**Kick-off: self-contained 150 mm drive wheel for transport carts**

Our cart customers have operators pushing loads that are too heavy for them. They want a motorized drive wheel module that bolts under an existing cart: wheel, drive, brake, electronics and battery in one body. It needn't steer. An operator drives it both ways from a wired throttle, with a stop button. We plan 1,500 a year.

**Fit**
- 150 mm wheel; the cart's mounting face is 170 mm above the floor.
- Four M8 screws from the cart, 100 mm apart along the travel and 109 mm along the axle.
- At most 205 mm along the travel and 315 mm along the axle. At least 15 mm ground clearance.
- 10 kg complete, with one battery and the brake.

**Work**
- 400 kg on the wheel, with a side force at the floor of up to 0.6 times that load.
- Carts up to 1,000 kg: 360 N peak push, 5 km/h, 170 W at the wheel, 24 V.
- If power fails, the wheel must stop and hold. An operator must still be able to free it and push the cart away on a flat battery.

**Surroundings**
- IP43, -10 to +40 °C, often in still air under a loaded deck.

**Service**
- Wheel and battery are changed on site with hand tools, without opening the drive itself. Customers with long shifts want to add a second battery.

We are a small builder of cart drives. Each part gets one set of tooling at most, and fitters assemble by hand at benches, with no automated line.

# The design

**What the wheel has to do**

A push of 360 N at a 75 mm radius is 27 N m. At 5 km/h a 150 mm wheel turns at 177 rpm, or 18.5 rad/s, so 170 W leaves about 9 N m for steady running. That is 120 N, enough for a 1,000 kg cart if its rolling resistance stays below 1.2 %.

The structure has a harder case. 400 kg is 3.92 kN upwards, and the side force is 2.35 kN at the floor. At 75 mm below the axle it tips the wheel with 177 N m.

**Where the motor goes**

A motor inside the wheel is the first idea. An 80 x 30 mm stator of the kind I can buy peaks at 2.5 N m. Driving directly needs 10.8 times that, and torque goes roughly with diameter squared times length. At the 95 mm that fits inside the rim, the stack would be 230 mm long in a 47 mm wheel. So the motor is small, fast and geared, and sits behind the wheel on the same axis.

The ratio is about 13.7. One planetary stage with a 17-tooth sun would need a ring of some 216 teeth, which is 216 mm at module 1. Two equal stages do it with a 46-tooth ring: (63/17)² = 13.73, and the motor runs at 2,430 rpm. Both stages share one ring gear, 66 mm outside and 29 mm long.

Behind the motor come the brake and then the battery bays. Ground clearance caps the diameter: the 96 mm motor case reaches down to 27 mm above the floor, and the housing's underside is at 19 mm.

**Holding an overhung wheel**

A fork with an arm on each side would share the load between two bearings, but the outer arm would have to come off for every wheel change. I overhang the wheel and bring the bearing to it. The hub is hollow from behind, and a conical boss of the frame reaches in with one sealed double-row angular contact bearing, 30 x 72 x 30.2.

Its lines of pressure meet the axle 42 mm apart, the front one within 1 mm of the tread's middle. The front row takes 4.0 kN from the load and 177 N m / 42 mm = 4.2 kN from the side force. That makes 8.2 kN on a row good for 14.5 kN static, and 9.8 kN with the side force's thrust added at 0.66. With the bearing wholly behind the wheel, the 8.2 kN would be about 10 kN and the body would grow by 19 mm.

The output shaft is 42CrMo4, turned and ground, with a 28 mm wheel seat. Its weakest section is the rear end of the keyway: about 196 N m on 1,830 mm³ gives 107 MPa, which quenched and tempered stock carries about six times over. But each turn reverses it, and a 20 mm seat would see 305 MPa, about twice what this steel endures at a keyway. An 8 x 7 x 22 key takes the peak push at 46 MPa (1,930 N on 14 x 3 mm), and the brake's 44 N m at 75 MPa. A circlip keeps the wheel on, so it slides off by hand and the bearing stays shut.

The hub is cast ductile iron with a rubber tread moulded round it, keyed into two shallow grooves. Its boss is 50 mm across, which leaves about 7 mm of iron over the keyway, and ends in a 38 mm nose that clears the bearing's seal.

**The body: iron in front, plastic behind**

The front 62 mm holds the wheel, guards it and carries the load, so it is one sand-cast piece of ductile iron. The load rises straight into the mounting face above the wheel. Cast aluminium would save about 2 kg, but a 72 mm aluminium bore grows some 0.03 mm more than the steel bearing over 40 K, and the seat would go loose. Iron follows the bearing.

Continuing in iron to the rear, 5 mm thick, would add around 4 kg, so the rest is two PC-ABS mouldings with 3 mm walls: a housing over the motor, and a rear cover over the batteries. At this volume each earns one mould. Both seams are lapped and sealed with foam squeezed by a third.

A 5 mm aluminium plate closes the top. Two of the cart's M8 screws go into the frame. The rear two go into closed steel nuts in a 10 mm aluminium heat spreader, which is screwed to two lugs on the frame. Closed nuts keep water out of the electronics below.

**Torque and heat**

| At the motor | Needed | Available |
|---|---|---|
| Peak, 27 N m / 13.73 at 95 % | 2.1 N m | 2.5 N m |
| Steady, 9 N m / 13.73 at 90 % | 0.73 N m | 0.8 N m |

With 0.08 N m/A, the peak takes 26 A in the winding. Each phase has two leads on two 13 A pins, which are then at their limit. The battery side is limited to 13 A, or 312 W. Less 81 W in the winding, that gives full push only up to about 2 km/h.

Each output planet pin carries 27 N m / (3 x 16 mm) = 560 N at full push, and 920 N at the brake's 44 N m. Gears are case-hardened 16MnCr5, the ring broached and the others hobbed, and the planets run on needle cages.

There is no fan. The motor's heat, which I estimate at 20 W, leaves through a turned aluminium flange that also holds the ring gear and bears directly on the frame. The drive board hangs under the heat spreader with a soft pad over its power transistors.

**Stopping, and pushing when flat**

A brake on the wheel axle would have to hold the whole torque. On the motor's tail a bought spring-applied brake of 3.2 N m becomes 44 N m at the wheel, and it closes when power fails. A thumb screw in the rear wall pushes its release lever in seven turns. A microswitch then bars the drive.

**Batteries and wiring**

Each pack is twenty nickel-metal hydride cells, 24 V and 3 Ah, 43 mm long along the axle. Two bays lie one behind the other on hexagon rails in a bent aluminium cradle, and each has its own socket. The second is empty until a customer wants it.

No wire crosses a turning joint. Phase leads and the Hall sensors' ribbon leave the motor through one rubber grommet, and run apart from there. Throttle, stop button, USB and charger have M12 sockets of four different codings, so no plug fits the wrong one.

**Assembly and service**

The output shaft goes into the frame from the rear, followed by planets, first carrier, flange with ring gear, rotor, stator, rear shield and brake. Dowels clock flange, shell and shield, so the Hall sensors stand at the same angle in every unit. The spreader with the drive board follows, then the cradle, and the drive board's plugs go in while everything is open. Only then does the housing slide over. The lid, battery, rear cover and wheel finish it. On site, a pack comes out once the rear cover and its clamp bar are off, and a wheel needs only the circlip off.

**Check against the brief**

- 400 kg with side force: bearing and shaft met statically, as above. The shaft's fatigue life under repeated side force is to be tested: its reversing 107 MPa is about 70 % of what this steel endures at a keyway. The frame, tread and circlip are to be proof-loaded. The cart must offer a flat seat over the whole plate, because the side force pulls an estimated 2 kN on each spreader lug.
- 360 N peak: met by the motor, up to about 2 km/h. The phase pins have no margin at 26 A, so their heating is to be tested.
- 5 km/h: met at 24 V, where the motor, its leads and the bridge need about 21.7 V. Below that it slows, to about 4.6 km/h at the 20 V cut-off.
- 170 W: met at 24 V by calculation. The motor's 200 W at an estimated 90 % gives 180 W, and 85 % would do; the gearbox's losses are to be measured.
- Size: met. 183 of 205 mm along the travel, 283 of 315 mm along the axle over the end screws' heads, 170 mm high.
- Ground clearance: 19 mm unloaded, for 15 mm asked. How far the tread sinks under 400 kg is to be measured; beyond 4 mm it needs harder rubber.
- M8 pattern: met, 100 x 109 mm.
- Mass: missed. I estimate 11.5 kg with one pack and the brake; the iron frame is the price of the bearing seat and guard. It must become cast aluminium with an iron sleeve for the bearing, and the 1.1 kg hub cast aluminium too, their strength worked out anew. That saves about 2 kg and 0.7 kg, and leaves 1.2 kg for sleeve, thicker walls and braking resistor; the first unit must be weighed.
- IP43 and -10 to +40 °C: to be tested, as is the heat in still air under a loaded deck. The foam under the top plate is 3.2 mm wide; at 3.8 mm it would overlap the heat spreader by 0.5 mm at two spots in the rear, where the plate has to bed.
- Stop, hold and hand release: missed on a long descent with a full pack, as below; otherwise met, as the brake's 44 N m hold about 585 N at the floor, against a push of 360 N, and the thumb screw frees it without power. Stopping distance to be tested.
- Wheel and battery change, second battery: met, with one circlip, four cover screws, the clamp bar's two hexagon rails and a second 43 mm bay.
- Wired throttle both ways, stop button: each has its socket; how they work is to be tested.
- One set of tooling a part, assembly by hand: met; no part needs more than one pattern, mould, die or broach of its own.

One trade-off remains: one pack lasts at most 20 minutes at 9 A.

Electric braking charges the pack, with no resistor to dump into, so on a long descent with a full pack the friction brake takes over. There it can overheat and let the cart run away. The drive needs a braking resistor, sized for the longest ramp at full load. Holding back 360 N at 5 km/h makes 500 W, so that ramp and a way out for the heat have to be settled first.

The model below still lacks:
- the aluminium hub and frame, which hold up its release
- the braking resistor, which does so too

design.py (build123d, millimetres) builds the pieces and their assembly, and ends with product, the parts list, where each made piece names the folder of its shop programs. Its other words: bodies: what moves as one, the first standing still; joins: how the copies of a body hold; joints: a tree, each at 0 in the pose drawn; stops: copies that meet at the end of a range; couples: gears, screws, belts and cables; followers: pushed along until they touch; rolls: how it runs on the floor; cables: drawn only; order: each copy with the way it comes from, and how far; show: about six seconds of the product at work; stands: false if it is held, hung or bolted down; mounted: what a wall, door or bench holds; comes_out: pulls right out; along: threaded on before the wire is fixed; planet: wheels on a carrier; part_of: the larger machine; carries: the load of its use; yearly: how many are made in a year; spec: the ratings, loads, sizes and flows of such a product; drives: what moves each axis; tools: tool points with their payload. Part 1 of 2:

FILE: design.py
"""Self-contained 150 mm drive wheel: 24 V brushless motor, two planetary stages, brake, drive electronics and battery in one body.

y runs along the axle from the wheel's face, x along the travel. Round pieces are built along their own z, from their front face.
"""

import functools
import math

from build123d import *


# Wheel
WHEEL_D, WHEEL_W, WHEEL_Y = 150, 47, 1
AXLE_Z = WHEEL_D / 2
TREAD_LEAN, TREAD_EDGE = 2, 5
RIM_D, RIM_WALL = 112, 4.5
RIM_GROOVES, RIM_GROOVE_D = ((9, 15), (32, 38)), 111  # the tread keys into them
DISC_D, DISC_T, DISC_SEAT = 104, 1.5, 105
RECESS_D, RECESS_DEEP = 40, 5
WEB_RIM, WEB_BOSS = 6.5, 11.5  # the hub's back
HUB_BORE, HUB_L, HUB_BOSS_D, HUB_NOSE = 28, 30, (50, 48), (38, 1)  # the boss reaches past the middle of the tread; its nose clears the bearing's seal
KEY_W, KEY_H, KEY_L, KEY_AT, KEY_SHAFT, KEY_HUB = 8, 7, 22, 16.5, 4, 3.3  # DIN 6885 A 8 x 7
KEYWAY_W, K6, G6 = KEY_W - 0.02, 0.01, 0.02  # P9 keyway; oversize of k6 seats; play of the g6 seat, off which the wheel slides by hand
CLIP_D, CLIP_T, CLIP_GROOVE = 26.6, 1.5, 1.6  # DIN 471 for a 28 mm shaft

# Top plate
PLATE_Z, PLATE_T, PLATE_L = 165, 5, 198
PLATE_SIDE = [(64.5, 0), (77.5, 56), (67.5, 110)]
PLATE_REAR, PLATE_CORNER = 66.5, 3
FRAME_SCREWS = [(51, 13.5), (67, 30), (68.5, 50)]
SPREADER_SCREWS = [(26, 85), (58, 154)]
FRAME_FIXING, SPREADER_FIXING, FIXING_SINK = (50, 55), (50, 164), 11  # M8 fixings for the vehicle, 100 x 109
GASKET_T, GASKET_GAP, GASKET_W, GASKET_LIP = 1.5, 1, 3.2, 0.3  # foam under the plate and in the cover's rebate, free and squeezed

# Skin of frame, housing and cover
JOINT_Y, BROW_Y, END_Y = 62, 199, 280
FLANK_NOSE, FLANK_JOINT, FLANK_END = (90, AXLE_Z, 90), (91.5, 73.5, 97), (81.5, 64.5, 110)  # half width, its height, radius
FLANK_TUCK = (2.5, 8)  # behind the seam the flank draws in and down by so much more
BLEND_R, SHOULDER_R, NOSE_R, END_R = 30, 10, 3, 6
CHINE_R = 14  # the same at the frame as at the cover, so that the housing leaves its core
FLOOR_Z, FLOOR_DRAFT = 19, 1  # underside
FRAME_CHEEKS = [(NOSE_R, 65.3), (22, 72), (42, 75.8), (JOINT_Y, 77.4)]
SEAM = [(103, 12), (156, 72), (183, 124)]
COVER_ROWS = [(100, 19.6, 139.6, 400), (124, 20.2, 139.2, 400), (148, 21.8, 138.8, 400), (172, 22.4, 138.4, 400), (196, 22.8, 137.5, 330),
              (209, 23, 135.8, 210), (222, 23.2, 133.5, 152), (235, 23.4, 130.6, 126), (248, 23.6, 127.8, 113), (261, 23.8, 125.1, 105), (END_Y - END_R, 24, 122.4, 100)]  # y, floor, crown, radius of the roof
WALL, LAP, LAP_PLAY, SEAM_GAP = 3, 4, 0.2, 0.5
JOINT_GASKET_T, JOINT_GAP = 2, 1.3  # foam between frame and housing, free and squeezed
SCREW_SEAL, SCREW_SEAL_LIP = (4, 7, 1), (6, 0.1)  # bonded seal under each M4 screw that passes through the skin; its rubber lip's diameter, and how far it stands proud
VENT_Z, VENT_HOLE, VENT = 100, 4, (10, 0.3)  # lets the cells' gas out through the end wall
BROW_Z, BROW_R = 141, 6
EAR, EAR_D, EAR_FROM, EAR_T = (67.5, 140), 12, 142, 4
EAR_ROOT, EAR_NOTCH = (62, 126), 13  # where the cover's ear grows from its shoulder; its room under the brow
BAND_Y, BAND_Z, BAND_DEEP = (63.5, 69), 134, 0.6
FOOT, FOOT_D, FOOT_WAIST = (61, 26), 11.5, 100  # lower screw bosses of the housing, where a key passes the tread
INSERT_BORE, INSERT_L = (5.6, 9, 4.4), 8  # diameter and depth of the seat for a heat-set M4 insert, and what it tapers to
SOCKETS, SOCKET_Z, LIGHTS, LIGHT_Z = (-36.5, -17, 17, 36.5), 155, (-5, 0, 5), 160.5  # in the rear wall
SOCKET_CODES = {"Socket": ("A", 5, (90,)), "Stop socket": ("D", 4, (90, 180)), "USB socket": ("B", 5, (0, 270)), "Charger socket": ("T", 4, (0, 90, 180))}  # IEC 61076-2 coding, pins, angles of the keys
LIGHT_WINDOW = (17, 7, 0.25)  # film over the lights' holes

# Frame
ARCH_R, WELL_Y, WELL_DRAFT, WELL_FILLET = 84.5, 56, 1.5, 3
PAD_Y, PAD_Z, PAD_STEP = 7, 138, 2
TIP_Z, HEEL_Z, TIP_R = 38, 36.5, 3
NOSE_Y, BOSS_D, SHOULDER_BORE = 26, (82, 100), 63  # bearing boss inside the wheel
LUG_X, LUG_END, LUG_W, LUG_FOOT, LUG_SCREWS = 63.8, 90, (11, 9.6), (131, 137), (72, 84)  # two lugs carry the spreader: width and underside at root and tip
SPIGOT_H, SPIGOT_INSET, BORE_LEAD = 2, WALL + 0.3, 0.5  # rear face
M5_DEEP, M8_DEEP, M4_DEEP = (12.5, 16), (13, 17), (12, 15)  # depth of thread and drill

# Gearbox
MAIN_BEARING, COLLAR, OUTPUT_T = (30, 72, 30.2), (39, 0.8), 10  # 3306 A-2RS: its rows' lines of pressure meet the axle 42 apart, the front one under the tread
MODULE, SUN_TEETH, PLANET_TEETH, RING_TEETH = 1, 17, 14, 46
SUN_SHIFT, PLANET_SHIFT, BACKLASH = 0.25, 0.3, 0.08
ORBIT_R, PLANET_W, SUN_W, GEAR_EDGE, PLANET_ANGLES = 16, 10, 11, 0.3, (0, 120, 240)
PIN_D, PIN_L, OUTPUT_PIN_L, NEEDLE_D, PRESS, REAM_STOCK, SEAT_SPARE = 5, 15.8, 17.8, 8, 0.02, 0.2, 0.6
CARRIER_D, CARRIER_T, SUN_BORE = 43, 6, 8
SPLINE_D, SPLINE_BORE = 18.3, 16.2  # the second sun's teeth run on, shortened, into the carrier
WASHER_BORE, WASHER_D, WASHER_T, END_PLAY = 21, 44.4, 1, 0.2
RING_D, RING_L, RING_TIP, FIT = 66, 29, 44.9, 0.04
BOLT_R, BOLT_HOLE, BOLT_ANGLES, CASE_BOLT_R = 29, 4.3, range(0, 360, 60), 43  # ring gear to flange, and flange to frame
FRAME_DOWEL, FRAME_DOWEL_AT, DOWEL_SEAT = (3, 10), (CASE_BOLT_R, 270), 6  # it only clocks the flange; the screws' grip carries the ring gear's torque
STAGE_RATIO = (SUN_TEETH + RING_TEETH) / SUN_TEETH

# Motor and brake
MOTOR_D, TIE_R, MOTOR_BEARING = 96, 44, (12, 28, 8)
FOOT_RIM, WAIST_D, HEAD_RIM, FLANGE_T, FLANGE_SPIGOT, FLANGE_BOSS, FLANGE_BORE, BOLT_SINK, HEAD_SINK_D = 5, 76, 9, 2, 4, 35, 23, 4.2, 7.5
O_RING, O_GROOVE = (75, 2), (2.5, 1.5)  # bore and cord; width and depth of its groove in the frame
MOTOR_DOWEL, MOTOR_DOWEL_AT, DOWEL_PROUD, DOWEL_RIB, DOWEL_PLAY = (3, 10), (45, 90), 4, 8, 0.1  # they clock the shell to flange and shield, and a pin of that size the stator to the shell
SHELL_L, SHELL_STEP, SHELL_BORE, SHELL_ROOT, FIN_W, FINS, CHANNEL_W, NOTCH = 51, 11, 78, 87, 2.4, 28, 4.6, (16, 9)
GROMMET_D, GROMMET_LIP, GROMMET_HOLE, GROMMET_SQUEEZE = 92, (20, 1.2), (11.5, 6), 0.3
STATOR_D, STATOR_BORE, STACK, COIL_L, ROTOR_D, ROTOR_BORE, POLES, SLOTS = 80, 45, 30, 6, 44, 15, 10, 12
SHIELD_T, SHIELD_SPIGOT, SHIELD_BOSS, SHIELD_BORE, WAVE_WASHER, WAVE_GAP = 7, 1.5, (45, 4.4), 20, (21, 27), 0.7
HALL_D, HALL_BORE, HALL_SCREW_R, BOARD_T = 46, 18, 18.5, 1.6
SENSOR_R, SENSOR_RING = 12, (5, 1.5)  # the Hall latches face a magnet ring on the rotor's rear end, away from the coils: its width and thickness
TAIL_D, TAIL_L, TAIL_FLAT, TAIL_FLAT_L = 10, 12, 4, 11
BRAKE_D, BRAKE_L, BRAKE_R, BRAKE_HUB = 71, 19, 32.5, (22, 1.2, 9)  # the disc's hub: diameter, front and rear face
LEVER_ANGLE, LEVER_R, LEVER_PIVOT, LEVER_BAR, YOKE, TRUNNION_D = 235, 91, 13, (9, 2.5), (36, 38, 10), 3  # the brake's hand release
BRAKE_ANGLES = [LEVER_ANGLE + turn for turn in (-180, -60, 60)]
RELEASE_L, RELEASE_HEAD, RELEASE_BOSS = 25, (16, 3.5), 10  # a DIN 653 M4 thumb screw in the rear wall pushes the lever
POST_R, POST_L, POST_STUD, POST_ANGLES = 43, 20, 6, (30, 150, 270)

# Battery and electronics
CELL_D, CELL_ROWS, SLEEVE, PACK_L = 22.5, (6, 5, 6, 3), 0.5, 43
CRADLE_Z, CRADLE_T, CRADLE_BEND, CRADLE_L, WINDOW_D = 28, 3, 4, 90, 44
CRADLE_WALL = [(62, 0), (62, 19), (69, 27), (69, 46), (62, 62), (62, 91), (57, 96)]  # x and height over the underside
FOAM, FOAM_SQUEEZE, CLINCH_NUT = (108, 36, 3), 1, (5.4, 0.9, 7.9, 2)  # diameter and length of the nut's shank and of its body
RAIL_X, RAIL_STUD, RAIL_GROOVE, CLAMP = 61.5, 8, 8.4, (136, 26, 3)  # each pack slides on two hexagon spacers that lie in grooves of its sides
INLINE_L, INLINE_AT, INLINE_FLANGE, INLINE_HOLE = 23.9, (52, 112), 10, 9.9  # a Molex 5559 socket for each pack, in the cradle's wall
SPREADER_T, BLIND_NUT, BLIND_NUT_DEEP = 10, (12, 13, 9), (12, 15.5)  # shank, body and its length; depth of thread and drill
NUT_FLANGE, NUT_SINK_D, NUT_EAR_Y = (16, 3), 16.5, 175  # the nut's flange takes the M8 screw's preload, and is sunk in the spreader's ear, clear of the brake's lever
SPREADER_SIDE = [(70.5, 66), (69.8, LUG_END), (38, LUG_END), (38, 146), (63, 146), (63, BROW_Y - WALL), (51.5, BROW_Y - WALL), (51.5, NUT_EAR_Y), (30, NUT_EAR_Y), (30, 149)]
BROW_SCREW, BROW_DEEP, LUG_SINK = (59, PLATE_Z - SPREADER_T / 2), (10.5, 14), (9, 5.3)
LEAD_RELIEF = (38, 58, 3)  # clears the headers' pins: from, to, depth
BOARD_SIZE, BOARD_Y, BOARD_SCREW, BOARD_LAND = (114, 78), 106, (33, 31), (29, 27)  # the board bears on the spreader's corners outside BOARD_LAND
COOL_PAD, COOL_AT, COOL_GAP = (26, 38, 1), (15, -14), 0.8  # over the bridge
PANEL_SIZE, PANEL_Z, PANEL_GAP, PANEL_PLUG_Z = (92, 19), 154, 6.5, 150
MINI_FIT, MICRO_FIT, PLUG_L, CRIMP_AT = (4.2, 9.6, 12.8), (3, 7.4, 9.9), 8, 1  # pitch, width, height of Molex 5566 and 43045 headers; a plug's back and its crimps over the header
HEADERS = {"pack 1": (49, 27), "pack 2": (49, 9), "motor": (49, -20.1), "hall": (-49, -8), "brake": (-49, -25), "panel": (-49, 22)}  # on the drive board
PANEL_CORES = "+3V3 THROTTLE BUTTON LIGHT1 LIGHT2 PLUGGED GND +12V STOP_A STOP_B LIGHT3 USB_DM USB_DP CHARGE"

# Stations along the axle
SHAFT_Y = WHEEL_Y + 1
BEARING_Y = WHEEL_Y + HUB_L
CASE_Y = BEARING_Y + MAIN_BEARING[2]
OUTPUT_Y = CASE_Y + COLLAR[1] + OUTPUT_T
CARRIER_Y = OUTPUT_Y + PLANET_W + WASHER_T + 2.5 * END_PLAY
FLANGE_Y = OUTPUT_Y + RING_L
SHELL_Y = FLANGE_Y + FLANGE_T
STACK_Y = SHELL_Y + SHELL_STEP
SHIELD_Y = SHELL_Y + SHELL_L
HALL_Y = SHIELD_Y - SHIELD_BOSS[1]
TAIL_BEARING_Y = SHIELD_Y - 4
BRAKE_Y = SHIELD_Y + SHIELD_T
CRADLE_Y = BRAKE_Y + POST_L
LEVER_Y = BRAKE_Y + LEVER_PIVOT
RELEASE_Y = LEVER_Y + YOKE[2] / 2 + RELEASE_L
PACK_Y, PACK_Z = CRADLE_Y + CRADLE_T + FOAM[2] - FOAM_SQUEEZE, CRADLE_Z + CRADLE_T + FOAM[2] - FOAM_SQUEEZE
RAIL_L = PACK_L + FOAM[2] - FOAM_SQUEEZE
CLAMP_Y = PACK_Y + PACK_L
END_SCREW = (RAIL_X, PACK_Z + SLEEVE + CELL_D / 2 + CELL_D * math.sin(math.pi / 3))
SEAM_Y, REAR_Y = SEAM[2][0], JOINT_Y + SPIGOT_H
CORNERS = (45, 135, 225, 315)
THREAD_PITCH = {3: 0.5, 4: 0.7, 5: 0.8, 8: 1.25}
TAP_DRILL = {3: 2.5, 4: 3.3, 5: 4.2, 8: 6.8}
CLEARANCE = {3: 3.4, 4: 4.5, 5: 5.5, 8: 9}
SINK = 2.24  # ISO 10642 head over thread

# Turned outlines: diameter, z, and the chamfer of that corner
HUB_FACE = [(HUB_BORE, RECESS_DEEP, 0.3), (RECESS_D, RECESS_DEEP), (RECESS_D, DISC_T), (DISC_SEAT, DISC_T), (DISC_SEAT, 0), (RIM_D, 0)]
HUB_RIM = [(d, z) for start, end in RIM_GROOVES for d, z in ((RIM_D, start), (RIM_GROOVE_D, start), (RIM_GROOVE_D, end), (RIM_D, end))]
HUB_BACK = [(RIM_D, WHEEL_W), (RIM_D - 2 * RIM_WALL, WHEEL_W), (RIM_D - 2 * RIM_WALL - 2, WEB_RIM)]
HUB_BOSS = [(HUB_BOSS_D[0], WEB_BOSS), (HUB_BOSS_D[1], HUB_L - HUB_NOSE[1]), (HUB_NOSE[0], HUB_L - HUB_NOSE[1]), (HUB_NOSE[0], HUB_L), (HUB_BORE, HUB_L, 0.5)]
CLIP_AT = WHEEL_Y + RECESS_DEEP - SHAFT_Y
OUTPUT_L = OUTPUT_Y - SHAFT_Y
OUTPUT_SHAFT = [(0, 0), (HUB_BORE - G6, 0, 1), (HUB_BORE - G6, BEARING_Y - SHAFT_Y + 0.3), (MAIN_BEARING[0] + K6, BEARING_Y - SHAFT_Y + 0.3, 0.7), (MAIN_BEARING[0] + K6, CASE_Y - SHAFT_Y),
                (COLLAR[0], CASE_Y - SHAFT_Y), (COLLAR[0], OUTPUT_L - OUTPUT_T), (CARRIER_D, OUTPUT_L - OUTPUT_T, 0.5), (CARRIER_D, OUTPUT_L, 0.5), (0, OUTPUT_L)]
OUTPUT_PIN_SEAT = OUTPUT_PIN_L - PLANET_W
NOSE_AT = FLANGE_Y - SUN_W
MOTOR_SHAFT = [(0, 0), (SUN_BORE + PRESS, 0, 0.5), (SUN_BORE + PRESS, SUN_W), (MOTOR_BEARING[0] + K6, SUN_W, 0.5), (MOTOR_BEARING[0] + K6, SHELL_Y + MOTOR_BEARING[2] - NOSE_AT),
               (ROTOR_BORE + 2, SHELL_Y + MOTOR_BEARING[2] - NOSE_AT, 0.3), (ROTOR_BORE + 2, STACK_Y - NOSE_AT), (ROTOR_BORE + PRESS, STACK_Y - NOSE_AT), (ROTOR_BORE + PRESS, TAIL_BEARING_Y - NOSE_AT, 0.5),
               (MOTOR_BEARING[0] - 0.01, TAIL_BEARING_Y - NOSE_AT), (MOTOR_BEARING[0] - 0.01, BRAKE_Y - 2 - NOSE_AT, 0.5), (TAIL_D - FIT, BRAKE_Y - 2 - NOSE_AT),
               (TAIL_D - FIT, BRAKE_Y - 2 + TAIL_L - NOSE_AT, 0.5), (0, BRAKE_Y - 2 + TAIL_L - NOSE_AT)]
SEAT_AT, FLOOR_AT, SHELL_AT = REAR_Y - CASE_Y, FLANGE_Y - CASE_Y, SHELL_Y - CASE_Y
FLANGE_L, WAIST = SHELL_AT + MOTOR_BEARING[2], (SEAT_AT + FOOT_RIM, SHELL_AT - HEAD_RIM)
FLANGE_OUTSIDE = [(MAIN_BEARING[1] - FIT, 0, 0.5), (MAIN_BEARING[1] - FIT, SEAT_AT), (MOTOR_D, SEAT_AT, 0.3), (MOTOR_D, WAIST[0]), (WAIST_D, WAIST[0]), (WAIST_D, WAIST[1]), (MOTOR_D, WAIST[1]),
                  (MOTOR_D, SHELL_AT, 0.3), (SHELL_BORE - FIT, SHELL_AT), (SHELL_BORE - FIT, SHELL_AT + FLANGE_SPIGOT, 0.5), (FLANGE_BOSS, SHELL_AT + FLANGE_SPIGOT), (FLANGE_BOSS, FLANGE_L, 0.3)]
FLANGE_INSIDE = [(MOTOR_BEARING[1] + 0.01, FLANGE_L, 0.5), (MOTOR_BEARING[1] + 0.01, SHELL_AT), (FLANGE_BORE, SHELL_AT), (FLANGE_BORE, FLOOR_AT), (RING_D, FLOOR_AT), (RING_D, 0, 0.5)]
SHIELD_L, SHIELD_SEAT = SHIELD_BOSS[1] + SHIELD_T, TAIL_BEARING_Y + MOTOR_BEARING[2] + WAVE_GAP - HALL_Y
SHIELD_OUTSIDE = [(SHIELD_BOSS[0], 0, 0.3), (SHIELD_BOSS[0], SHIELD_BOSS[1] - SHIELD_SPIGOT), (STATOR_D, SHIELD_BOSS[1] - SHIELD_SPIGOT, 0.5), (STATOR_D, SHIELD_BOSS[1]), (MOTOR_D, SHIELD_BOSS[1], 0.3), (MOTOR_D, SHIELD_L, 0.3)]
SHIELD_INSIDE = [(SHIELD_BORE, SHIELD_L), (SHIELD_BORE, SHIELD_SEAT), (MOTOR_BEARING[1] + 0.01, SHIELD_SEAT), (MOTOR_BEARING[1] + 0.01, 0, 0.5)]
SHELL_INSIDE = [(SHELL_BORE, 0, 0.5), (SHELL_BORE, SHELL_STEP), (STATOR_D + FIT, SHELL_STEP), (STATOR_D + FIT, SHELL_L, 0.5)]
SUN_D, PLANET_D = MODULE * (SUN_TEETH + 2 + 2 * SUN_SHIFT), MODULE * (PLANET_TEETH + 2 + 2 * PLANET_SHIFT)
CARRIER_SUN = [(0, 0), (SUN_D, 0), (SUN_D, SUN_W), (SPLINE_D + PRESS, SUN_W), (SPLINE_D + PRESS, SUN_W + CARRIER_T, 0.5), (0, SUN_W + CARRIER_T)]
CARRIER = [(SPLINE_BORE, 0, 0.5), (CARRIER_D, 0, 0.5), (CARRIER_D, CARRIER_T, 0.5), (SPLINE_BORE, CARRIER_T, 0.5)]
RING_GEAR = [(0, 0), (RING_D - FIT, 0, 0.5), (RING_D - FIT, RING_L, 0.5), (0, RING_L)]
NUT_OUTSIDE = [(0, -BLIND_NUT[2]), (BLIND_NUT[1], -BLIND_NUT[2], 0.5), (BLIND_NUT[1], 0), (NUT_FLANGE[0], 0), NUT_FLANGE, (BLIND_NUT[0] + PRESS, NUT_FLANGE[1]),
               (BLIND_NUT[0] + PRESS, SPREADER_T - 0.2, 0.5), (0, SPREADER_T - 0.2)]
UP = (Align.CENTER, Align.CENTER, Align.MIN)


def across(y):
    """The plane across the axle at y, with the product's x and z as its x and y."""
    return Plane.XZ.offset(-y)


def polar(r, angle, centre=(0, 0)):
    return centre[0] + r * math.cos(math.radians(angle)), centre[1] + r * math.sin(math.radians(angle))


def toward(a, b, length):
    k = length / math.dist(a, b)
    return a[0] + k * (b[0] - a[0]), a[1] + k * (b[1] - a[1])


def both_sides(*points):
    return [(side * x, y) for x, y in points for side in (1, -1)]


def broken(outline):
    """Radius and z of each corner of a turned outline, with its chamfers."""
    corners, points = [(p[0] / 2, p[1]) for p in outline], []
    for k, (corner, p) in enumerate(zip(corners, outline)):
        points += [toward(corner, corners[k - 1], p[2]), toward(corner, corners[(k + 1) % len(corners)], p[2])] if len(p) > 2 else [corner]
    return points


def half_section(outline):
    with BuildSketch(Plane.XZ) as sketch:
        Polygon(*broken(outline), align=None)
    return sketch.sketch


def sleeve(bore, d, length, edge=0.3):
    return [(bore, 0, edge), (d, 0, edge), (d, length, edge), (bore, length, edge)]


def blind_thread(d, deep):
    """A tapped hole that runs down from z = 0, with the drill's point."""
    thread, drill = deep
    with BuildPart() as hole:
        revolve(half_section([(0, 0), (d, 0), (d, -thread), (TAP_DRILL[d], -thread), (TAP_DRILL[d], -drill), (0, -drill - 0.18 * TAP_DRILL[d])]), Axis.Z)
    return hole.part


def blind_seat(d, deep):
    """A reamed hole for a pin that runs down from z = 0, with the end of its drilled hole."""
    drill = d - REAM_STOCK
    with BuildPart() as hole:
        revolve(half_section([(0, 0), (d - PRESS, 0), (d - PRESS, -deep), (drill, -deep), (drill, -deep - SEAT_SPARE), (0, -deep - SEAT_SPARE - 0.18 * drill)]), Axis.Z)
    return hole.part


def gear_outline(teeth, shift, backlash, tip_d, foot_d=None):
    """Involute teeth of 20 degrees with one tooth on +x. Roots are round, or flat at foot_d."""
    alpha = math.radians(20)
    base, step = MODULE * teeth / 2 * math.cos(alpha), 360 / teeth
    involute = lambda a: math.tan(a) - a
    half = lambda r: math.degrees((math.pi / 2 + 2 * shift * math.tan(alpha) - backlash / MODULE) / teeth + involute(alpha) - involute(math.acos(base / r)))
    foot, tip, root = (foot_d / 2 if foot_d else base + 0.02), tip_d / 2, (foot_d / 2 if foot_d else MODULE * (teeth / 2 + shift - 1.25))
    flank_radii = (foot, 0.6 * foot + 0.4 * tip, tip)
    with BuildSketch() as sketch:
        with BuildLine():
            for at in (k * step for k in range(teeth)):
                ThreePointArc(*(polar(r, at - half(r)) for r in flank_radii))
                Line(polar(tip, at - half(tip)), polar(tip, at + half(tip)))
                ThreePointArc(*(polar(r, at + half(r)) for r in flank_radii[::-1]))
                ThreePointArc(polar(foot, at + half(foot)), polar(root, at + step / 2), polar(foot, at + step - half(foot)))
        make_face()
    return sketch.sketch


def ring_teeth():
    """The opening in the ring gear, with one of the ring's teeth on +x."""
    return gear_outline(RING_TEETH, PLANET_SHIFT, -BACKLASH, MODULE * (RING_TEETH + 2.5 + 2 * PLANET_SHIFT), RING_TIP).rotate(Axis.Z, 180 / RING_TEETH)


def carrier_spline():
    """The opening in the carrier: it grips the tips of the sun's teeth, and their flanks carry the torque."""
    with BuildSketch() as opening:
        add(gear_outline(SUN_TEETH, SUN_SHIFT, BACKLASH - FIT, SUN_D, SPLINE_BORE - 0.2))
        Circle(SPLINE_BORE / 2)
        Circle(SPLINE_D / 2, mode=Mode.INTERSECT)
    return opening.sketch


# ---------------------------------------------------------------- skin

def plate_half(y):
    """Half the top plate's width at y."""
    x, kink = PLATE_SIDE[2]
    if y >= kink:
        return x + (PLATE_REAR - x) * (y - kink) / (PLATE_L - kink)
    bulge = Edge.make_three_point_arc(*PLATE_SIDE)
    return bulge.arc_center.X + math.sqrt(bulge.radius**2 - (y - bulge.arc_center.Y) ** 2)


def flank(y):
    """Centre and radius of the flank's arc at y."""
    a, b, k = (FLANK_NOSE, FLANK_JOINT, y / JOINT_Y) if y < JOINT_Y else (FLANK_JOINT, FLANK_END, (y - JOINT_Y) / (END_Y - JOINT_Y))
    x, z, r = (p + k * (q - p) for p, q in zip(a, b))
    tuck = (max(0, y - SEAM_Y) / (END_Y - SEAM_Y)) ** 2
    return (x - r - tuck * FLANK_TUCK[0], z - tuck * FLANK_TUCK[1]), r


def floor_at(y):
    return FLOOR_Z + abs(y - JOINT_Y) * math.tan(math.radians(FLOOR_DRAFT * (1.2 if y < JOINT_Y else 0.7)))


def body_section(y, floor, inset=0.0, cheek=None, top=PLATE_Z, roof=None):
    """The body's outline at y: a flat floor, round chines, arched flanks, and either upright cheeks under the plate or a crowned roof."""
    centre, r = flank(y)
    chine = (centre[0] + math.sqrt((r - CHINE_R) ** 2 - (floor + CHINE_R - centre[1]) ** 2), floor + CHINE_R)
    low, left = toward(centre, chine, r - inset), lambda p: (-p[0], p[1])
    side = [((chine[0], floor + inset), low, inset - CHINE_R)]
    if roof:
        crown, a, b = (0, roof[0] - roof[1]), r - SHOULDER_R, roof[1] - SHOULDER_R
        d = math.dist(crown, centre)
        shoulder = polar(b, math.degrees(math.atan2(centre[1] - crown[1], centre[0]) - math.acos((b * b + d * d - a * a) / (2 * b * d))), crown)
        high, eave = toward(centre, shoulder, r - inset), toward(crown, shoulder, roof[1] - inset)
        side += [(low, high, inset - r), (high, eave, inset - SHOULDER_R)]
        lid = (eave, left(eave), inset - roof[1])
    else:
        blend = (cheek + BLEND_R, centre[1] + math.sqrt((r + BLEND_R) ** 2 - (cheek + BLEND_R - centre[0]) ** 2))
        high, neck, corner = toward(centre, blend, r - inset), (cheek - inset, blend[1]), (cheek - inset, top)
        side += [(low, high, inset - r), (high, neck, BLEND_R + inset), (neck, corner, 0)]
        lid = (corner, left(corner), 0)
    with BuildLine() as outline:
        for a, b, radius in [*side, lid, *((left(b), left(a), radius) for a, b, radius in side[::-1]), (left(side[0][0]), side[0][0], 0)]:
            RadiusArc(a, b, radius) if radius else Line(a, b)
    return across(y) * Face(Wire(outline.edges()))


def rounding(section, radius, way):
    """Sections that round an end off: section(inset) moved along the axle through a quarter turn."""
    return [Pos(0, way * radius * math.sin(t), 0) * section(radius * (1 - math.cos(t))) for t in (k * math.pi / 10 for k in range(6))]


def joint_section(inset, top=PLATE_Z):
    return body_section(JOINT_Y, FLOOR_Z, inset, FRAME_CHEEKS[-1][1], top)


@functools.cache
def housing_skin(inset, top):
    kink = PLATE_SIDE[2][1]
    section = lambda y: body_section(y, floor_at(y), inset, plate_half(y), top)
    with BuildPart() as skin:
        loft([section(JOINT_Y + k * (kink - JOINT_Y) / 3) for k in range(4)])
        loft([section(y) for y in (kink, (kink + BROW_Y) / 2, BROW_Y + 2)])
    return skin.part


@functools.cache
def cover_skin(inset):
    y, floor, *roof = COVER_ROWS[-1]
    with BuildPart() as skin:
        loft([body_section(y, floor, inset, roof=roof) for y, floor, *roof in COVER_ROWS])
        loft(rounding(lambda more: body_section(y, floor, inset + more, roof=roof), END_R - inset, 1))
    return skin.part


@functools.cache
def before_seam(shift=0.0, brow=None, gap=0.0):
    """All that lies in front of the curved seam, moved back by shift and widened by gap; with brow, also the housing's overhang under the plate, drawn in by so much."""
    arc = Edge.make_three_point_arc(*SEAM)
    seam = [(y + shift, z) for y, z in (toward(tuple(arc.arc_center)[:2], point, arc.radius + gap) for point in SEAM)]
    with BuildPart() as zone:
        with BuildSketch(Plane.YZ) as side:
            with BuildLine():
                ThreePointArc(*seam)
                under = [] if brow is None else [(seam[2][0], BROW_Z + brow - 0.5), (BROW_Y - brow, BROW_Z + brow)]
                Polyline(seam[2], *under, ((under or seam)[-1][0], 2 * PLATE_Z), (0, 2 * PLATE_Z), (0, seam[0][1]), seam[0])
            make_face()
            if under:
                fillet(side.vertices().sort_by_distance((*under[1], 0))[0], BROW_R - brow)
        extrude(amount=WHEEL_D, both=True)
    return zone.part


def plate_outline(rear=PLATE_L):
    with BuildSketch() as outline:
        with BuildLine():
            ThreePointArc(*PLATE_SIDE)
            Polyline(PLATE_SIDE[2], (PLATE_REAR, rear), (0, rear), (0, 0), PLATE_SIDE[0])
        make_face()
        mirror(about=Plane.YZ)
    return outline.sketch


# ---------------------------------------------------------------- body

def frame_casting(top=lambda y: PLATE_Z):
    """Guard, back wall and bearing boss as the sand shapes them; top gives the height of the top face along y."""
    lean = WELL_Y * math.tan(math.radians(WELL_DRAFT))
    with BuildPart() as casting:
        loft([body_section(y, floor_at(y), 0, cheek, top(y)) for y, cheek in FRAME_CHEEKS])
        loft(rounding(lambda inset: body_section(NOSE_R, floor_at(NOSE_R), inset, FRAME_CHEEKS[0][1], top(NOSE_R) - (top(JOINT_Y) > PLATE_Z) * inset / 5), NOSE_R, -1))
        with BuildSketch(Plane.XY.offset(AXLE_Z)) as well:
            Polygon((0, -1), (ARCH_R, -1), (ARCH_R - lean, WELL_Y), (BOSS_D[1] / 2, WELL_Y), (BOSS_D[0] / 2, NOSE_Y), (0, NOSE_Y), align=None)
            fillet(well.vertices().group_by(Axis.Y)[-1], WELL_FILLET)
        revolve(axis=Axis((0, 0, AXLE_Z), (0, 1, 0)), mode=Mode.SUBTRACT)
        with BuildPart():  # pad inside the crown of the arch
            with BuildSketch(Plane.XY.offset(AXLE_Z)):
                Polygon((ARCH_R - PAD_STEP, PAD_Y), (ARCH_R + 2, PAD_Y), (ARCH_R + 2, WELL_Y + 1), (ARCH_R - PAD_STEP - lean, WELL_Y + 1), align=None)
            revolve(axis=Axis((0, 0, AXLE_Z), (0, 1, 0)))
            split(bisect_by=Plane((0, PAD_Y, PAD_Z)).rotated((-WELL_DRAFT, 0, 0)))
        with BuildSketch(Plane.YZ.offset(AXLE_Z), Plane.YZ.offset(-AXLE_Z)) as under:  # lower ends of the guard
            Polygon((-5, 0), (WELL_Y, 0), (WELL_Y, HEEL_Z), (-0.1, TIP_Z), (-0.1, AXLE_Z), (-5, AXLE_Z), align=None)
            fillet(under.vertices().sort_by_distance((0, TIP_Z, 0))[0], TIP_R)
        extrude(amount=AXLE_Z / 3, both=True, mode=Mode.SUBTRACT)
    return casting.part


def frame_lugs(stock=0.0):
    """Two lugs on the rear face, flared at the root; stock raises their tops, with draft."""
    rows = [(REAR_Y, LUG_W[0] + 4, LUG_FOOT[0] - 2), (REAR_Y + 2, LUG_W[0], LUG_FOOT[0]), (LUG_END, LUG_W[1], LUG_FOOT[1])]
    with BuildPart() as lugs:
        for side in (1, -1):
            for y, width, foot in rows:
                with BuildSketch(across(y)):
                    with Locations((side * LUG_X, foot)):
                        Rectangle(width, PLATE_Z - SPREADER_T - foot + stock * (1 + (LUG_END - y) / 80), align=(Align.CENTER, Align.MIN))
            loft(ruled=True)
    return lugs.part


def lug_screws():
    return both_sides(*((LUG_X, y) for y in LUG_SCREWS))


def make_frame():
    with BuildPart() as frame:
        add(frame_casting())
        split(bisect_by=across(JOINT_Y - JOINT_GAP))
        extrude(Pos(0, -JOINT_GAP, 0) * joint_section(SPIGOT_INSET, PLATE_Z - GASKET_GAP), JOINT_GAP + SPIGOT_H, dir=(0, 1, 0))
        add(frame_lugs())
        with BuildSketch(Plane.XY.offset(AXLE_Z)):
            Polygon(*broken([(0, NOSE_Y), (SHOULDER_BORE, NOSE_Y), (SHOULDER_BORE, BEARING_Y), (MAIN_BEARING[1], BEARING_Y), (MAIN_BEARING[1], REAR_Y - BORE_LEAD),
                             (MAIN_BEARING[1] + 2 * BORE_LEAD, REAR_Y), (0, REAR_Y)]), align=None)
        revolve(axis=Axis((0, 0, AXLE_Z), (0, 1, 0)), mode=Mode.SUBTRACT)
        with BuildSketch(across(REAR_Y)):
            with Locations((0, AXLE_Z)):
                Circle((sum(O_RING) + O_GROOVE[0]) / 2)
                Circle((sum(O_RING) - O_GROOVE[0]) / 2, mode=Mode.SUBTRACT)
        extrude(amount=O_GROOVE[1], mode=Mode.SUBTRACT)
        with Locations([on_axle(REAR_Y, CASE_BOLT_R, angle) for angle in BOLT_ANGLES]):
            add(blind_thread(4, M4_DEEP), mode=Mode.SUBTRACT)
        with Locations(on_axle(REAR_Y, *FRAME_DOWEL_AT)):
            add(blind_seat(FRAME_DOWEL[0], DOWEL_SEAT), mode=Mode.SUBTRACT)
        with Locations([(x, y, PLATE_Z - SPREADER_T) for x, y in lug_screws()]):
            add(blind_thread(5, M5_DEEP), mode=Mode.SUBTRACT)
        with Locations(Plane.XY.offset(PLATE_Z)):
            with Locations(both_sides(*FRAME_SCREWS)):
                add(blind_thread(5, M5_DEEP), mode=Mode.SUBTRACT)
            with Locations(both_sides(FRAME_FIXING)):
                add(blind_thread(8, M8_DEEP), mode=Mode.SUBTRACT)
        with BuildSketch(across(REAR_Y)):
            with Locations(both_sides(FOOT)):
                Circle(CLEARANCE[4] / 2)
        extrude(amount=REAR_Y - WELL_Y, mode=Mode.SUBTRACT)
    return frame.part


def ear_rods(d, start, end):
    """The two round screw bosses on the shoulders, domed in front."""
    with BuildPart() as rods:
        with Locations([Location((x, start, z), (-90, 0, 0)) for x, z in both_sides(EAR)]):
            Cylinder(d / 2, end - start, align=UP)
        fillet(rods.edges().group_by(Axis.Y)[0], d / 2 - 1)
    return rods.part


def ear_notches(wall=0.0):
    """The brow's corners give way to the cover's ears; with wall, as they stand inside the housing."""
    with BuildPart() as notches:
        with BuildSketch(across(SEAM_Y - wall)):
            with Locations(both_sides(EAR)):
                Circle(EAR_NOTCH / 2 + wall)
        extrude(amount=SEAM_Y - wall - BROW_Y - 1, taper=-2)
    return notches.part


def release_point():
    """Where the release screw passes the rear wall, as x and z."""
    return polar(LEVER_R, -LEVER_ANGLE, (0, AXLE_Z))


@functools.cache
def housing_solid():
    """The housing before it is hollowed."""
    with BuildPart() as solid:
        add(housing_skin(0, PLATE_Z - GASKET_GAP))
        add(before_seam(0, 0), mode=Mode.INTERSECT)
        add(ear_notches(), mode=Mode.SUBTRACT)
        add(cover_skin(WALL / 2 + LAP_PLAY) & before_seam(LAP) - before_seam(-1))
        add(ear_rods(EAR_D, EAR_FROM, SEAM_Y))
        for x, _ in both_sides((plate_half(BAND_Y[1]) - BAND_DEEP, 0)):
            with BuildSketch(Plane.YZ.offset(x)):
                Polygon((BAND_Y[0], BAND_Z - 2), (BAND_Y[1], BAND_Z), (BAND_Y[1], PLATE_Z), (BAND_Y[0], PLATE_Z), align=None)
            extrude(amount=WALL, dir=(x, 0, 0), mode=Mode.SUBTRACT)
    return solid.part


@functools.cache
def housing_room():
    """The hollow of the housing, open at the front, the top and the rear."""
    with BuildPart() as room:
        add(housing_skin(WALL, PLATE_Z))
        add(before_seam(-WALL, WALL), mode=Mode.INTERSECT)
        add(ear_notches(WALL), mode=Mode.SUBTRACT)
        with BuildSketch(across(BROW_Y - INSERT_BORE[1])):
            with Locations(release_point()):
                Circle(RELEASE_BOSS / 2)
                Rectangle(WALL + 1, RELEASE_BOSS, align=(Align.CENTER, Align.MAX))
        extrude(amount=-INSERT_BORE[1], taper=-1, mode=Mode.SUBTRACT)
        add(cover_skin(WALL + 0.7) & before_seam(LAP + 1))
        with BuildSketch(across(EAR_FROM)):
            with Locations(both_sides(EAR)):
                Circle(EAR_D / 2 - 0.7)
        extrude(amount=EAR_FROM - SEAM_Y, taper=-0.7, mode=Mode.SUBTRACT)
        with BuildSketch(across(REAR_Y)):
            with Locations(both_sides(FOOT)):
                Circle(FOOT_D / 2)
                Rectangle(FOOT_D, FOOT_D, align=(Align.CENTER, Align.MAX))
        extrude(amount=JOINT_Y - SEAM[1][0], taper=-0.7, mode=Mode.SUBTRACT)
    return room.part


def housing_holes():
    """Bores for the M4 inserts, and the openings in the rear wall."""
    with BuildPart() as holes:
        d, seat, waist = INSERT_BORE
        ear, foot = SEAM_Y - EAR_FROM - WALL - 1, FOOT_WAIST - REAR_Y
        for place, y, point, rest in ((forward, SEAM_Y, EAR, [(waist, ear), (0, ear)]), (rearward, REAR_Y, FOOT, [(waist, foot), (d + 0.3, 2 * foot), (0, 2 * foot)])):
            with Locations([place(x, y, z) for x, z in both_sides(point)]):
                add(revolve(half_section([(0, 0), (d, 0), (d, seat), *rest]), Axis.Z, mode=Mode.PRIVATE))
        with BuildSketch(across(BROW_Y)):
            with Locations([(x, SOCKET_Z) for x in SOCKETS]):
                Circle(6.1)
            with Locations([(x, LIGHT_Z) for x in LIGHTS]):
                Circle(1.6)
            with Locations(both_sides(BROW_SCREW)):
                Circle(CLEARANCE[4] / 2)
        extrude(amount=WALL)
        with Locations(forward(release_point()[0], BROW_Y, release_point()[1])):
            Cylinder(d / 2, seat, align=UP)
    return holes.part


def make_housing():
    with BuildPart() as housing:
        add(housing_solid())
        add(housing_room(), mode=Mode.SUBTRACT)
        add(housing_holes(), mode=Mode.SUBTRACT)
    return housing.part


@functools.cache
def cover_solid():
    """The rear cover before it is hollowed."""
    with BuildPart() as solid:
        add(cover_skin(0))
        add(before_seam(SEAM_GAP), mode=Mode.SUBTRACT)
        with BuildSketch(across(SEAM_Y)):
            for ear, root in zip(both_sides(EAR), both_sides(EAR_ROOT)):
                SlotCenterPoint((Vector(ear) + Vector(root)) / 2, ear, EAR_D)
        extrude(amount=-EAR_T, taper=2)
        with BuildSketch(across(END_Y - SCREW_SEAL[2])):
            with Locations(both_sides(END_SCREW)):
                Circle(4.3)
        extrude(amount=-WALL, taper=-3, mode=Mode.SUBTRACT)
    return solid.part


@functools.cache
def cover_room():
    """The hollow of the rear cover, with the rebate that takes the seal and the housing's lip."""
    with BuildPart() as room:
        add(cover_skin(WALL))
        add(cover_skin(WALL / 2) & before_seam(LAP, gap=GASKET_GAP))
    return room.part


def cover_holes():
    with BuildPart() as holes:
        for y, point, deep in ((SEAM_Y + EAR_T, EAR, EAR_T), (END_Y - SCREW_SEAL[2], END_SCREW, WALL - SCREW_SEAL[2])):
            with BuildSketch(across(y)):
                with Locations(both_sides(point)):
                    Circle(CLEARANCE[4] / 2)
            extrude(amount=deep)
        with Locations(forward(0, END_Y, VENT_Z)):
            Cylinder(VENT_HOLE / 2, WALL, align=UP)
    return holes.part


def make_rear_cover():
    with BuildPart() as cover:
        add(cover_solid())
        add(cover_room(), mode=Mode.SUBTRACT)
        add(cover_holes(), mode=Mode.SUBTRACT)
    return cover.part


def make_top_plate():
    with BuildPart() as plate:
        with BuildSketch() as plan:
            add(plate_outline())
            ends = plan.vertices().group_by(Axis.Y)
            chamfer([v for v in ends[0] + ends[-1] if abs(v.X) > 1], PLATE_CORNER)
        extrude(amount=PLATE_T)
        with Locations(Plane.XY.offset(PLATE_T)):
            with Locations(both_sides(*FRAME_SCREWS, *SPREADER_SCREWS)):
                CounterSinkHole(CLEARANCE[5] / 2, SINK * 5 / 2, counter_sink_angle=90)
            with Locations(both_sides(FRAME_FIXING, SPREADER_FIXING)):
                CounterSinkHole(CLEARANCE[8] / 2, FIXING_SINK / 2, counter_sink_angle=90)
    return plate.part


def make_gasket():
    """A closed loop under the plate: on the housing's rim, and across the top of the frame's spigot."""
    rim = plate_outline(BROW_Y).split(across(JOINT_Y - JOINT_GAP + GASKET_LIP), Keep.BOTTOM).wire()
    with BuildPart() as gasket:
        with BuildSketch():
            add(Face(rim.offset_2d(GASKET_LIP, Kind.INTERSECTION)))
            add(Face(rim.offset_2d(GASKET_LIP - GASKET_W, Kind.INTERSECTION)), mode=Mode.SUBTRACT)
        extrude(amount=GASKET_T)
    return gasket.part


def make_joint_gasket():
    flat = lambda inset, top: across(JOINT_Y).to_local_coords(joint_section(inset, top))
    with BuildPart() as gasket:
        with BuildSketch():
            add(flat(0.1, PLATE_Z - GASKET_GAP))
            add(flat(SPIGOT_INSET, 2 * PLATE_Z), mode=Mode.SUBTRACT)
        extrude(amount=JOINT_GASKET_T)
    return gasket.part


def make_light_window():
    with BuildPart() as window:
        with BuildSketch():
            RectangleRounded(*LIGHT_WINDOW[:2], 1.5)
        extrude(amount=LIGHT_WINDOW[2])
    return window.part


# ---------------------------------------------------------------- wheel

def make_hub():
    with BuildPart() as hub:
        with BuildSketch(Plane.XZ) as section:
            Polygon(*broken(HUB_FACE + HUB_RIM + HUB_BACK + HUB_BOSS), align=None)
            fillet([section.vertices().sort_by_distance((d / 2, z, 0))[0] for d, z in (HUB_BACK[-1], HUB_BOSS[0])], WELL_FILLET)
        revolve(axis=Axis.Z)
        Box(HUB_BORE / 2 + KEY_HUB, KEY_W, HUB_L, align=(Align.MIN, Align.CENTER, Align.MIN), mode=Mode.SUBTRACT)
    return hub.part


def make_tread():
    with BuildPart() as tread:
        with BuildSketch(Plane.XZ) as section:
            Polygon((RIM_D / 2, 0), (WHEEL_D / 2, TREAD_LEAN), (WHEEL_D / 2, WHEEL_W - TREAD_LEAN), (RIM_D / 2, WHEEL_W), *((d / 2, z) for d, z in HUB_RIM[::-1]), align=None)
            fillet(section.vertices().group_by(Axis.X)[-1], TREAD_EDGE)
        revolve(axis=Axis.Z)
    return tread.part


def make_washer(bore, d, thickness):
    with BuildPart() as washer:
        with BuildSketch():
            Circle(d / 2)
            Circle(bore / 2, mode=Mode.SUBTRACT)
        extrude(amount=thickness)
    return washer.part


def make_face_disc():
    return make_washer(RECESS_D, DISC_D, DISC_T)


def make_output_shaft():
    with BuildPart() as shaft:
        revolve(half_section(OUTPUT_SHAFT), Axis.Z)
        revolve(half_section([(CLIP_D, CLIP_AT - CLIP_GROOVE), (RECESS_D, CLIP_AT - CLIP_GROOVE), (RECESS_D, CLIP_AT), (CLIP_D, CLIP_AT)]), Axis.Z, mode=Mode.SUBTRACT)
        with BuildSketch(Plane.YZ.offset(HUB_BORE / 2 - KEY_SHAFT)):
            with Locations((0, KEY_AT)):
                SlotOverall(KEY_L, KEYWAY_W, rotation=90)
        extrude(amount=KEY_W, mode=Mode.SUBTRACT)
        with Locations([(*polar(ORBIT_R, angle), OUTPUT_L) for angle in PLANET_ANGLES]):
            add(blind_seat(PIN_D, OUTPUT_PIN_SEAT), mode=Mode.SUBTRACT)
    return shaft.part


# ---------------------------------------------------------------- gearbox

def make_ring_gear():
    with BuildPart() as ring:
        revolve(half_section(RING_GEAR), Axis.Z)
        with BuildSketch():
            add(ring_teeth())
            with PolarLocations(BOLT_R, len(BOLT_ANGLES)):
                Circle(BOLT_HOLE / 2)
        extrude(amount=RING_L, mode=Mode.SUBTRACT)
    return ring.part


def make_planet():
    with BuildPart() as planet:
        extrude(gear_outline(PLANET_TEETH, PLANET_SHIFT, BACKLASH, PLANET_D), PLANET_W)
        Hole(NEEDLE_D / 2)
        chamfer(planet.edges().filter_by(lambda edge: edge.is_closed), GEAR_EDGE)
    return planet.part


def make_motor_sun():
    with BuildPart() as sun:
        extrude(gear_outline(SUN_TEETH, SUN_SHIFT, BACKLASH, SUN_D), SUN_W)
        Hole(SUN_BORE / 2)
        chamfer(sun.edges().filter_by(lambda edge: edge.is_closed), GEAR_EDGE)
    return sun.part


def make_carrier_sun():
    with BuildPart() as sun:
        extrude(gear_outline(SUN_TEETH, SUN_SHIFT, BACKLASH, SUN_D), SUN_W + CARRIER_T)
        revolve(half_section([(0, 0), (CARRIER_D, 0), (CARRIER_D, SUN_W), *CARRIER_SUN[3:]]), Axis.Z, mode=Mode.INTERSECT)
    return sun.part


def make_carrier():
    with BuildPart() as carrier:
        revolve(half_section(CARRIER), Axis.Z)
        extrude(carrier_spline(), CARRIER_T, mode=Mode.SUBTRACT)
        with PolarLocations(ORBIT_R, len(PLANET_ANGLES)):
            Hole((PIN_D - PRESS) / 2)
    return carrier.part


def make_thrust_washer():
    return make_washer(WASHER_BORE, WASHER_D, WASHER_T)


# ---------------------------------------------------------------- motor

def make_motor_flange():
    """It encloses the ring gear, shuts the wheel bearing in, and leads the motor's heat to the frame."""
    with BuildPart() as flange:
        revolve(half_section(FLANGE_OUTSIDE + FLANGE_INSIDE), Axis.Z)
        with Locations((0, 0, SHELL_AT)):
            with PolarLocations(CASE_BOLT_R, len(BOLT_ANGLES)):
                CounterBoreHole(CLEARANCE[4] / 2, HEAD_SINK_D / 2, BOLT_SINK, SHELL_AT)
            with PolarLocations(TIE_R, 4, CORNERS[0]):
                Hole(4 / 2, HEAD_RIM)
            with Locations(polar(*MOTOR_DOWEL_AT)):
                Hole((MOTOR_DOWEL[0] - PRESS) / 2, HEAD_RIM)
        with PolarLocations(BOLT_R, len(BOLT_ANGLES)):
            Hole(4 / 2)
        with Locations(polar(*FRAME_DOWEL_AT)):
            Hole((FRAME_DOWEL[0] + DOWEL_PLAY) / 2, WAIST[0])
    return flange.part


def shell_profile():
    """The outside of the extruded section: a tube with low fins, an open channel for each tie screw, and one for the dowels."""
    r, angle = MOTOR_DOWEL_AT
    with BuildSketch() as profile:
        Circle(SHELL_ROOT / 2)
        with PolarLocations(SHELL_ROOT / 2, FINS):
            Rectangle(MOTOR_D, FIN_W, align=(Align.MIN, Align.CENTER))
            Rectangle(2, FIN_W)
        with PolarLocations(TIE_R, 4, CORNERS[0]):
            Rectangle(MOTOR_D / 8, 2 * TIE_R * math.sin(math.pi / FINS))
        with PolarLocations(r, 1, angle):
            Rectangle(DOWEL_RIB, DOWEL_RIB)
        Circle(MOTOR_D / 2, mode=Mode.INTERSECT)
        with PolarLocations(r + CHANNEL_W, 1, angle):
            SlotCenterToCenter(2 * CHANNEL_W, MOTOR_DOWEL[0] + DOWEL_PLAY, mode=Mode.SUBTRACT)
        with PolarLocations(TIE_R + CHANNEL_W, 4, CORNERS[0]):
            SlotCenterToCenter(2 * CHANNEL_W, CHANNEL_W, mode=Mode.SUBTRACT)
    return profile.sketch


def pin_groove():
    """Extruded along the shell's bore, for the pin that clocks the stator."""
    with BuildSketch() as groove:
        with Locations((STATOR_D / 2 - CHANNEL_W, 0)):
            SlotCenterToCenter(2 * CHANNEL_W, MOTOR_DOWEL[0] + DOWEL_PLAY)
    return groove.sketch

def make_motor_shell():
    with BuildPart() as shell:
        extrude(shell_profile() - pin_groove(), SHELL_L)
        bore = broken([(MOTOR_D, 0), *SHELL_INSIDE, (MOTOR_D, SHELL_L)])[1:-1]
        with BuildSketch(Plane.XZ):
            Polygon((0, 0), *bore, (0, SHELL_L), align=None)
        revolve(axis=Axis.Z, mode=Mode.SUBTRACT)
        with Locations((0, -MOTOR_D / 2, SHELL_L)):  # way out for the leads
            Box(NOTCH[0], MOTOR_D / 2, 2 * NOTCH[1], mode=Mode.SUBTRACT)
    return shell.part


def make_lead_grommet():
    """Lines the notch in the shell; its lip lies inside the stator's seat."""
    (width, height), inside, above = NOTCH, STATOR_D + FIT, (Align.CENTER, Align.MAX)
    with BuildPart() as grommet:
        for wide, bore, d, high in ((width, inside, GROMMET_D, height + GROMMET_SQUEEZE), (GROMMET_LIP[0], inside - 2 * GROMMET_LIP[1], inside, height - SHIELD_SPIGOT - 0.2)):
            with BuildSketch():
                Circle(d / 2)
                Circle(bore / 2, mode=Mode.SUBTRACT)
                Rectangle(wide, MOTOR_D, align=above, mode=Mode.INTERSECT)
            extrude(amount=high)
        extrude(grommet_hole(), MOTOR_D, mode=Mode.SUBTRACT)
    return grommet.part


def grommet_hole():
    with BuildSketch(Plane.XZ) as hole:
        with Locations((0, NOTCH[1] / 2)):
            RectangleRounded(*GROMMET_HOLE, 1.5)
    return hole.sketch


def make_rear_shield():
    with BuildPart() as shield:
        revolve(half_section(SHIELD_OUTSIDE + SHIELD_INSIDE), Axis.Z)
        for r, angles, d in ((TIE_R, CORNERS, CLEARANCE[4]), (BRAKE_R, BRAKE_ANGLES, 3), (HALL_SCREW_R, (0, 180), 3)):
            with Locations([polar(r, angle) for angle in angles]):
                Hole(d / 2)
        with Locations([polar(POST_R, angle) for angle in POST_ANGLES]):
            Hole(4 / 2)
        with Locations(polar(*MOTOR_DOWEL_AT)):
            Hole((MOTOR_DOWEL[0] - PRESS) / 2)
    return shield.part


def make_motor_shaft():
    with BuildPart() as shaft:
        revolve(half_section(MOTOR_SHAFT), Axis.Z)
        with Locations((TAIL_FLAT, 0, MOTOR_SHAFT[-1][1])):  # flat for the brake disc
            Box(TAIL_D, TAIL_D, TAIL_FLAT_L, align=(Align.MIN, Align.CENTER, Align.MAX), mode=Mode.SUBTRACT)
    return shaft.part


# ---------------------------------------------------------------- battery cradle and electronics

def cradle_wall():
    """The cradle's front wall with its openings, x and z over the cradle's underside."""
    with BuildSketch() as wall:
        Polygon(*CRADLE_WALL, *((-x, z) for x, z in CRADLE_WALL[::-1]), align=None)
        with Locations((0, -CRADLE_Z)):
            with Locations((0, AXLE_Z)):
                Circle(WINDOW_D / 2, mode=Mode.SUBTRACT)
            with Locations(both_sides(INLINE_AT)):
                Rectangle(INLINE_HOLE, INLINE_HOLE, mode=Mode.SUBTRACT)
    return wall.sketch


def cradle_screws():
    return [polar(POST_R, -angle, (0, AXLE_Z - CRADLE_Z)) for angle in POST_ANGLES]


def make_cradle():
    top = CRADLE_WALL[-1][1]
    with BuildPart() as cradle:
        with BuildSketch(Plane.YZ) as side:
            Polygon((0, top), (0, 0), (CRADLE_L, 0), (CRADLE_L, CRADLE_T), (CRADLE_T, CRADLE_T), (CRADLE_T, top), align=None)
            fillet(side.vertices().sort_by_distance((0, 0, 0))[0], CRADLE_BEND + CRADLE_T)
            fillet(side.vertices().sort_by_distance((CRADLE_T, CRADLE_T, 0))[0], CRADLE_BEND)
        extrude(amount=WHEEL_D / 2, both=True)
        with BuildSketch(Plane.XZ):
            add(cradle_wall())
            with Locations(both_sides((RAIL_X, END_SCREW[1] - CRADLE_Z))):
                Circle(CLINCH_NUT[0] / 2, mode=Mode.SUBTRACT)
        extrude(amount=-CRADLE_L, mode=Mode.INTERSECT)
        with Locations([Location((x, CRADLE_T, z), (-90, 0, 0)) for x, z in cradle_screws()]):
            CounterSinkHole(CLEARANCE[4] / 2, SINK * 4 / 2, CRADLE_T, 90)
    return cradle.part


def make_battery_clamp():
    with BuildPart() as clamp:
        with BuildSketch():
            RectangleRounded(*CLAMP[:2], 6)
            with Locations(both_sides((RAIL_X, 0))):
                Circle(CLEARANCE[4] / 2, mode=Mode.SUBTRACT)
        extrude(amount=CLAMP[2])
    return clamp.part


def make_battery_pad():
    with BuildPart() as pad:
        with BuildSketch():
            RectangleRounded(*FOAM[:2], 3)
        extrude(amount=FOAM[2])
    return pad.part


def board_screws():
    return [(x, side * y) for x, y in both_sides(BOARD_SCREW) for side in (1, -1)]


def spreader_outline():
    with BuildSketch() as plan:
        Polygon(*SPREADER_SIDE, *((-x, y) for x, y in SPREADER_SIDE[::-1]), align=None)
        fillet(plan.vertices(), 1.5)
    return plan.sketch


def make_heat_spreader():
    with BuildPart() as spreader:
        extrude(spreader_outline(), SPREADER_T)
        with BuildSketch():
            with Locations((0, BOARD_Y)):
                Rectangle(2 * BOARD_LAND[0], PLATE_L)
                Rectangle(2 * LEAD_RELIEF[1], 2 * BOARD_LAND[1])
        extrude(amount=COOL_GAP, mode=Mode.SUBTRACT)
        inner, outer, deep = LEAD_RELIEF
        with Locations(both_sides(((inner + outer) / 2, BOARD_Y))):
            Box(outer - inner, BOARD_Y, deep, align=(Align.CENTER, Align.MAX, Align.MIN), mode=Mode.SUBTRACT)
        with Locations([(x, y, SPREADER_T) for x, y in lug_screws()]):
            CounterBoreHole(CLEARANCE[5] / 2, LUG_SINK[0] / 2, LUG_SINK[1])
        for d, points in ((5, both_sides(*SPREADER_SCREWS)), (BLIND_NUT[0], both_sides(SPREADER_FIXING)), (3, [(x, BOARD_Y + y) for x, y in board_screws()])):
            with Locations(points):
                Hole(d / 2)
        with Locations(both_sides(SPREADER_FIXING)):
            Cylinder(NUT_SINK_D / 2, NUT_FLANGE[1], align=UP, mode=Mode.SUBTRACT)
        with Locations([Location((x, BROW_Y - WALL, SPREADER_T / 2), (-90, 0, 0)) for x, _ in both_sides(BROW_SCREW)]):
            add(blind_thread(4, BROW_DEEP), mode=Mode.SUBTRACT)
    return spreader.part


def make_blind_nut():
    with BuildPart() as nut:
        revolve(half_section(NUT_OUTSIDE), Axis.Z)
        with Locations((0, 0, NUT_OUTSIDE[-1][1])):
            add(blind_thread(8, BLIND_NUT_DEEP), mode=Mode.SUBTRACT)
    return nut.part


def make_thermal_pad():
    with BuildPart() as pad:
        with BuildSketch():
            RectangleRounded(*COOL_PAD[:2], 2)
        extrude(amount=COOL_PAD[2])
    return pad.part


def make_drive_board():
    with BuildPart() as board:
        with BuildSketch():
            RectangleRounded(*BOARD_SIZE, 3)
            with Locations(board_screws()):
                Circle(3.2 / 2, mode=Mode.SUBTRACT)
        extrude(amount=BOARD_T)
    return board.part


def make_hall_board():
    with BuildPart() as board:
        with BuildSketch():
            Circle(HALL_D / 2)
            Circle(HALL_BORE / 2, mode=Mode.SUBTRACT)
            with PolarLocations(HALL_SCREW_R, 2):
                Circle(3.2 / 2, mode=Mode.SUBTRACT)
        extrude(amount=BOARD_T)
    return board.part


def make_interface_board():
    with BuildPart() as board:
        with BuildSketch():
            RectangleRounded(*PANEL_SIZE, 1.5)
        extrude(amount=BOARD_T)
    return board.part


# ---------------------------------------------------------------- bought parts

def make_screw(standard, d, length):
    head = {"ISO4762": {3: (5.5, 3), 4: (7, 4), 5: (8.5, 5)}, "ISO7045": {3: (5.6, 2.4), 4: (8, 3.1)}, "ISO10642": {d: (SINK * d, 0)}}[standard][d]
    shank = [(0, -length), (d, -length, 0.1 * d)]
    with BuildPart() as screw:
        if head[1]:
            revolve(half_section([*shank, (d, 0), (head[0], 0), (head[0], head[1], head[1] * (0.1 if standard == "ISO4762" else 0.5)), (0, head[1])]), Axis.Z)
        else:
            revolve(half_section([*shank, (d, (d - head[0]) / 2), (head[0], 0), (0, 0)]), Axis.Z)
        with BuildSketch(Plane.XY.offset(head[1])):
            if standard == "ISO7045":
                Rectangle(d, d / 5)
                Rectangle(d / 5, d)
            else:
                RegularPolygon(({3: 2.5, 4: 3, 5: 4}[d] if head[1] else {4: 2.5, 5: 3}[d]) / 2, 6, major_radius=False)
        extrude(amount=-0.45 * d, mode=Mode.SUBTRACT)
    return screw.part


def make_insert():
    with BuildPart() as insert:
        revolve(half_section([(4, 0), (INSERT_BORE[0] + FIT, 0), (INSERT_BORE[0] + FIT, -INSERT_L, 0.4), (4, -INSERT_L)]), Axis.Z)
    return insert.part


def make_cover_seal():
    with BuildPart() as seal:
        add(before_seam(LAP, gap=GASKET_GAP) - before_seam(LAP, gap=GASKET_GAP - GASKET_T))
        add(cover_skin(WALL / 2 + 0.05), mode=Mode.INTERSECT)
        add(cover_skin(WALL / 2 + 0.05 + GASKET_T), mode=Mode.SUBTRACT)
    return seal.part


def make_vent():
    with BuildPart() as vent:
        Cylinder(VENT[0] / 2, VENT[1], align=UP)
    return vent.part
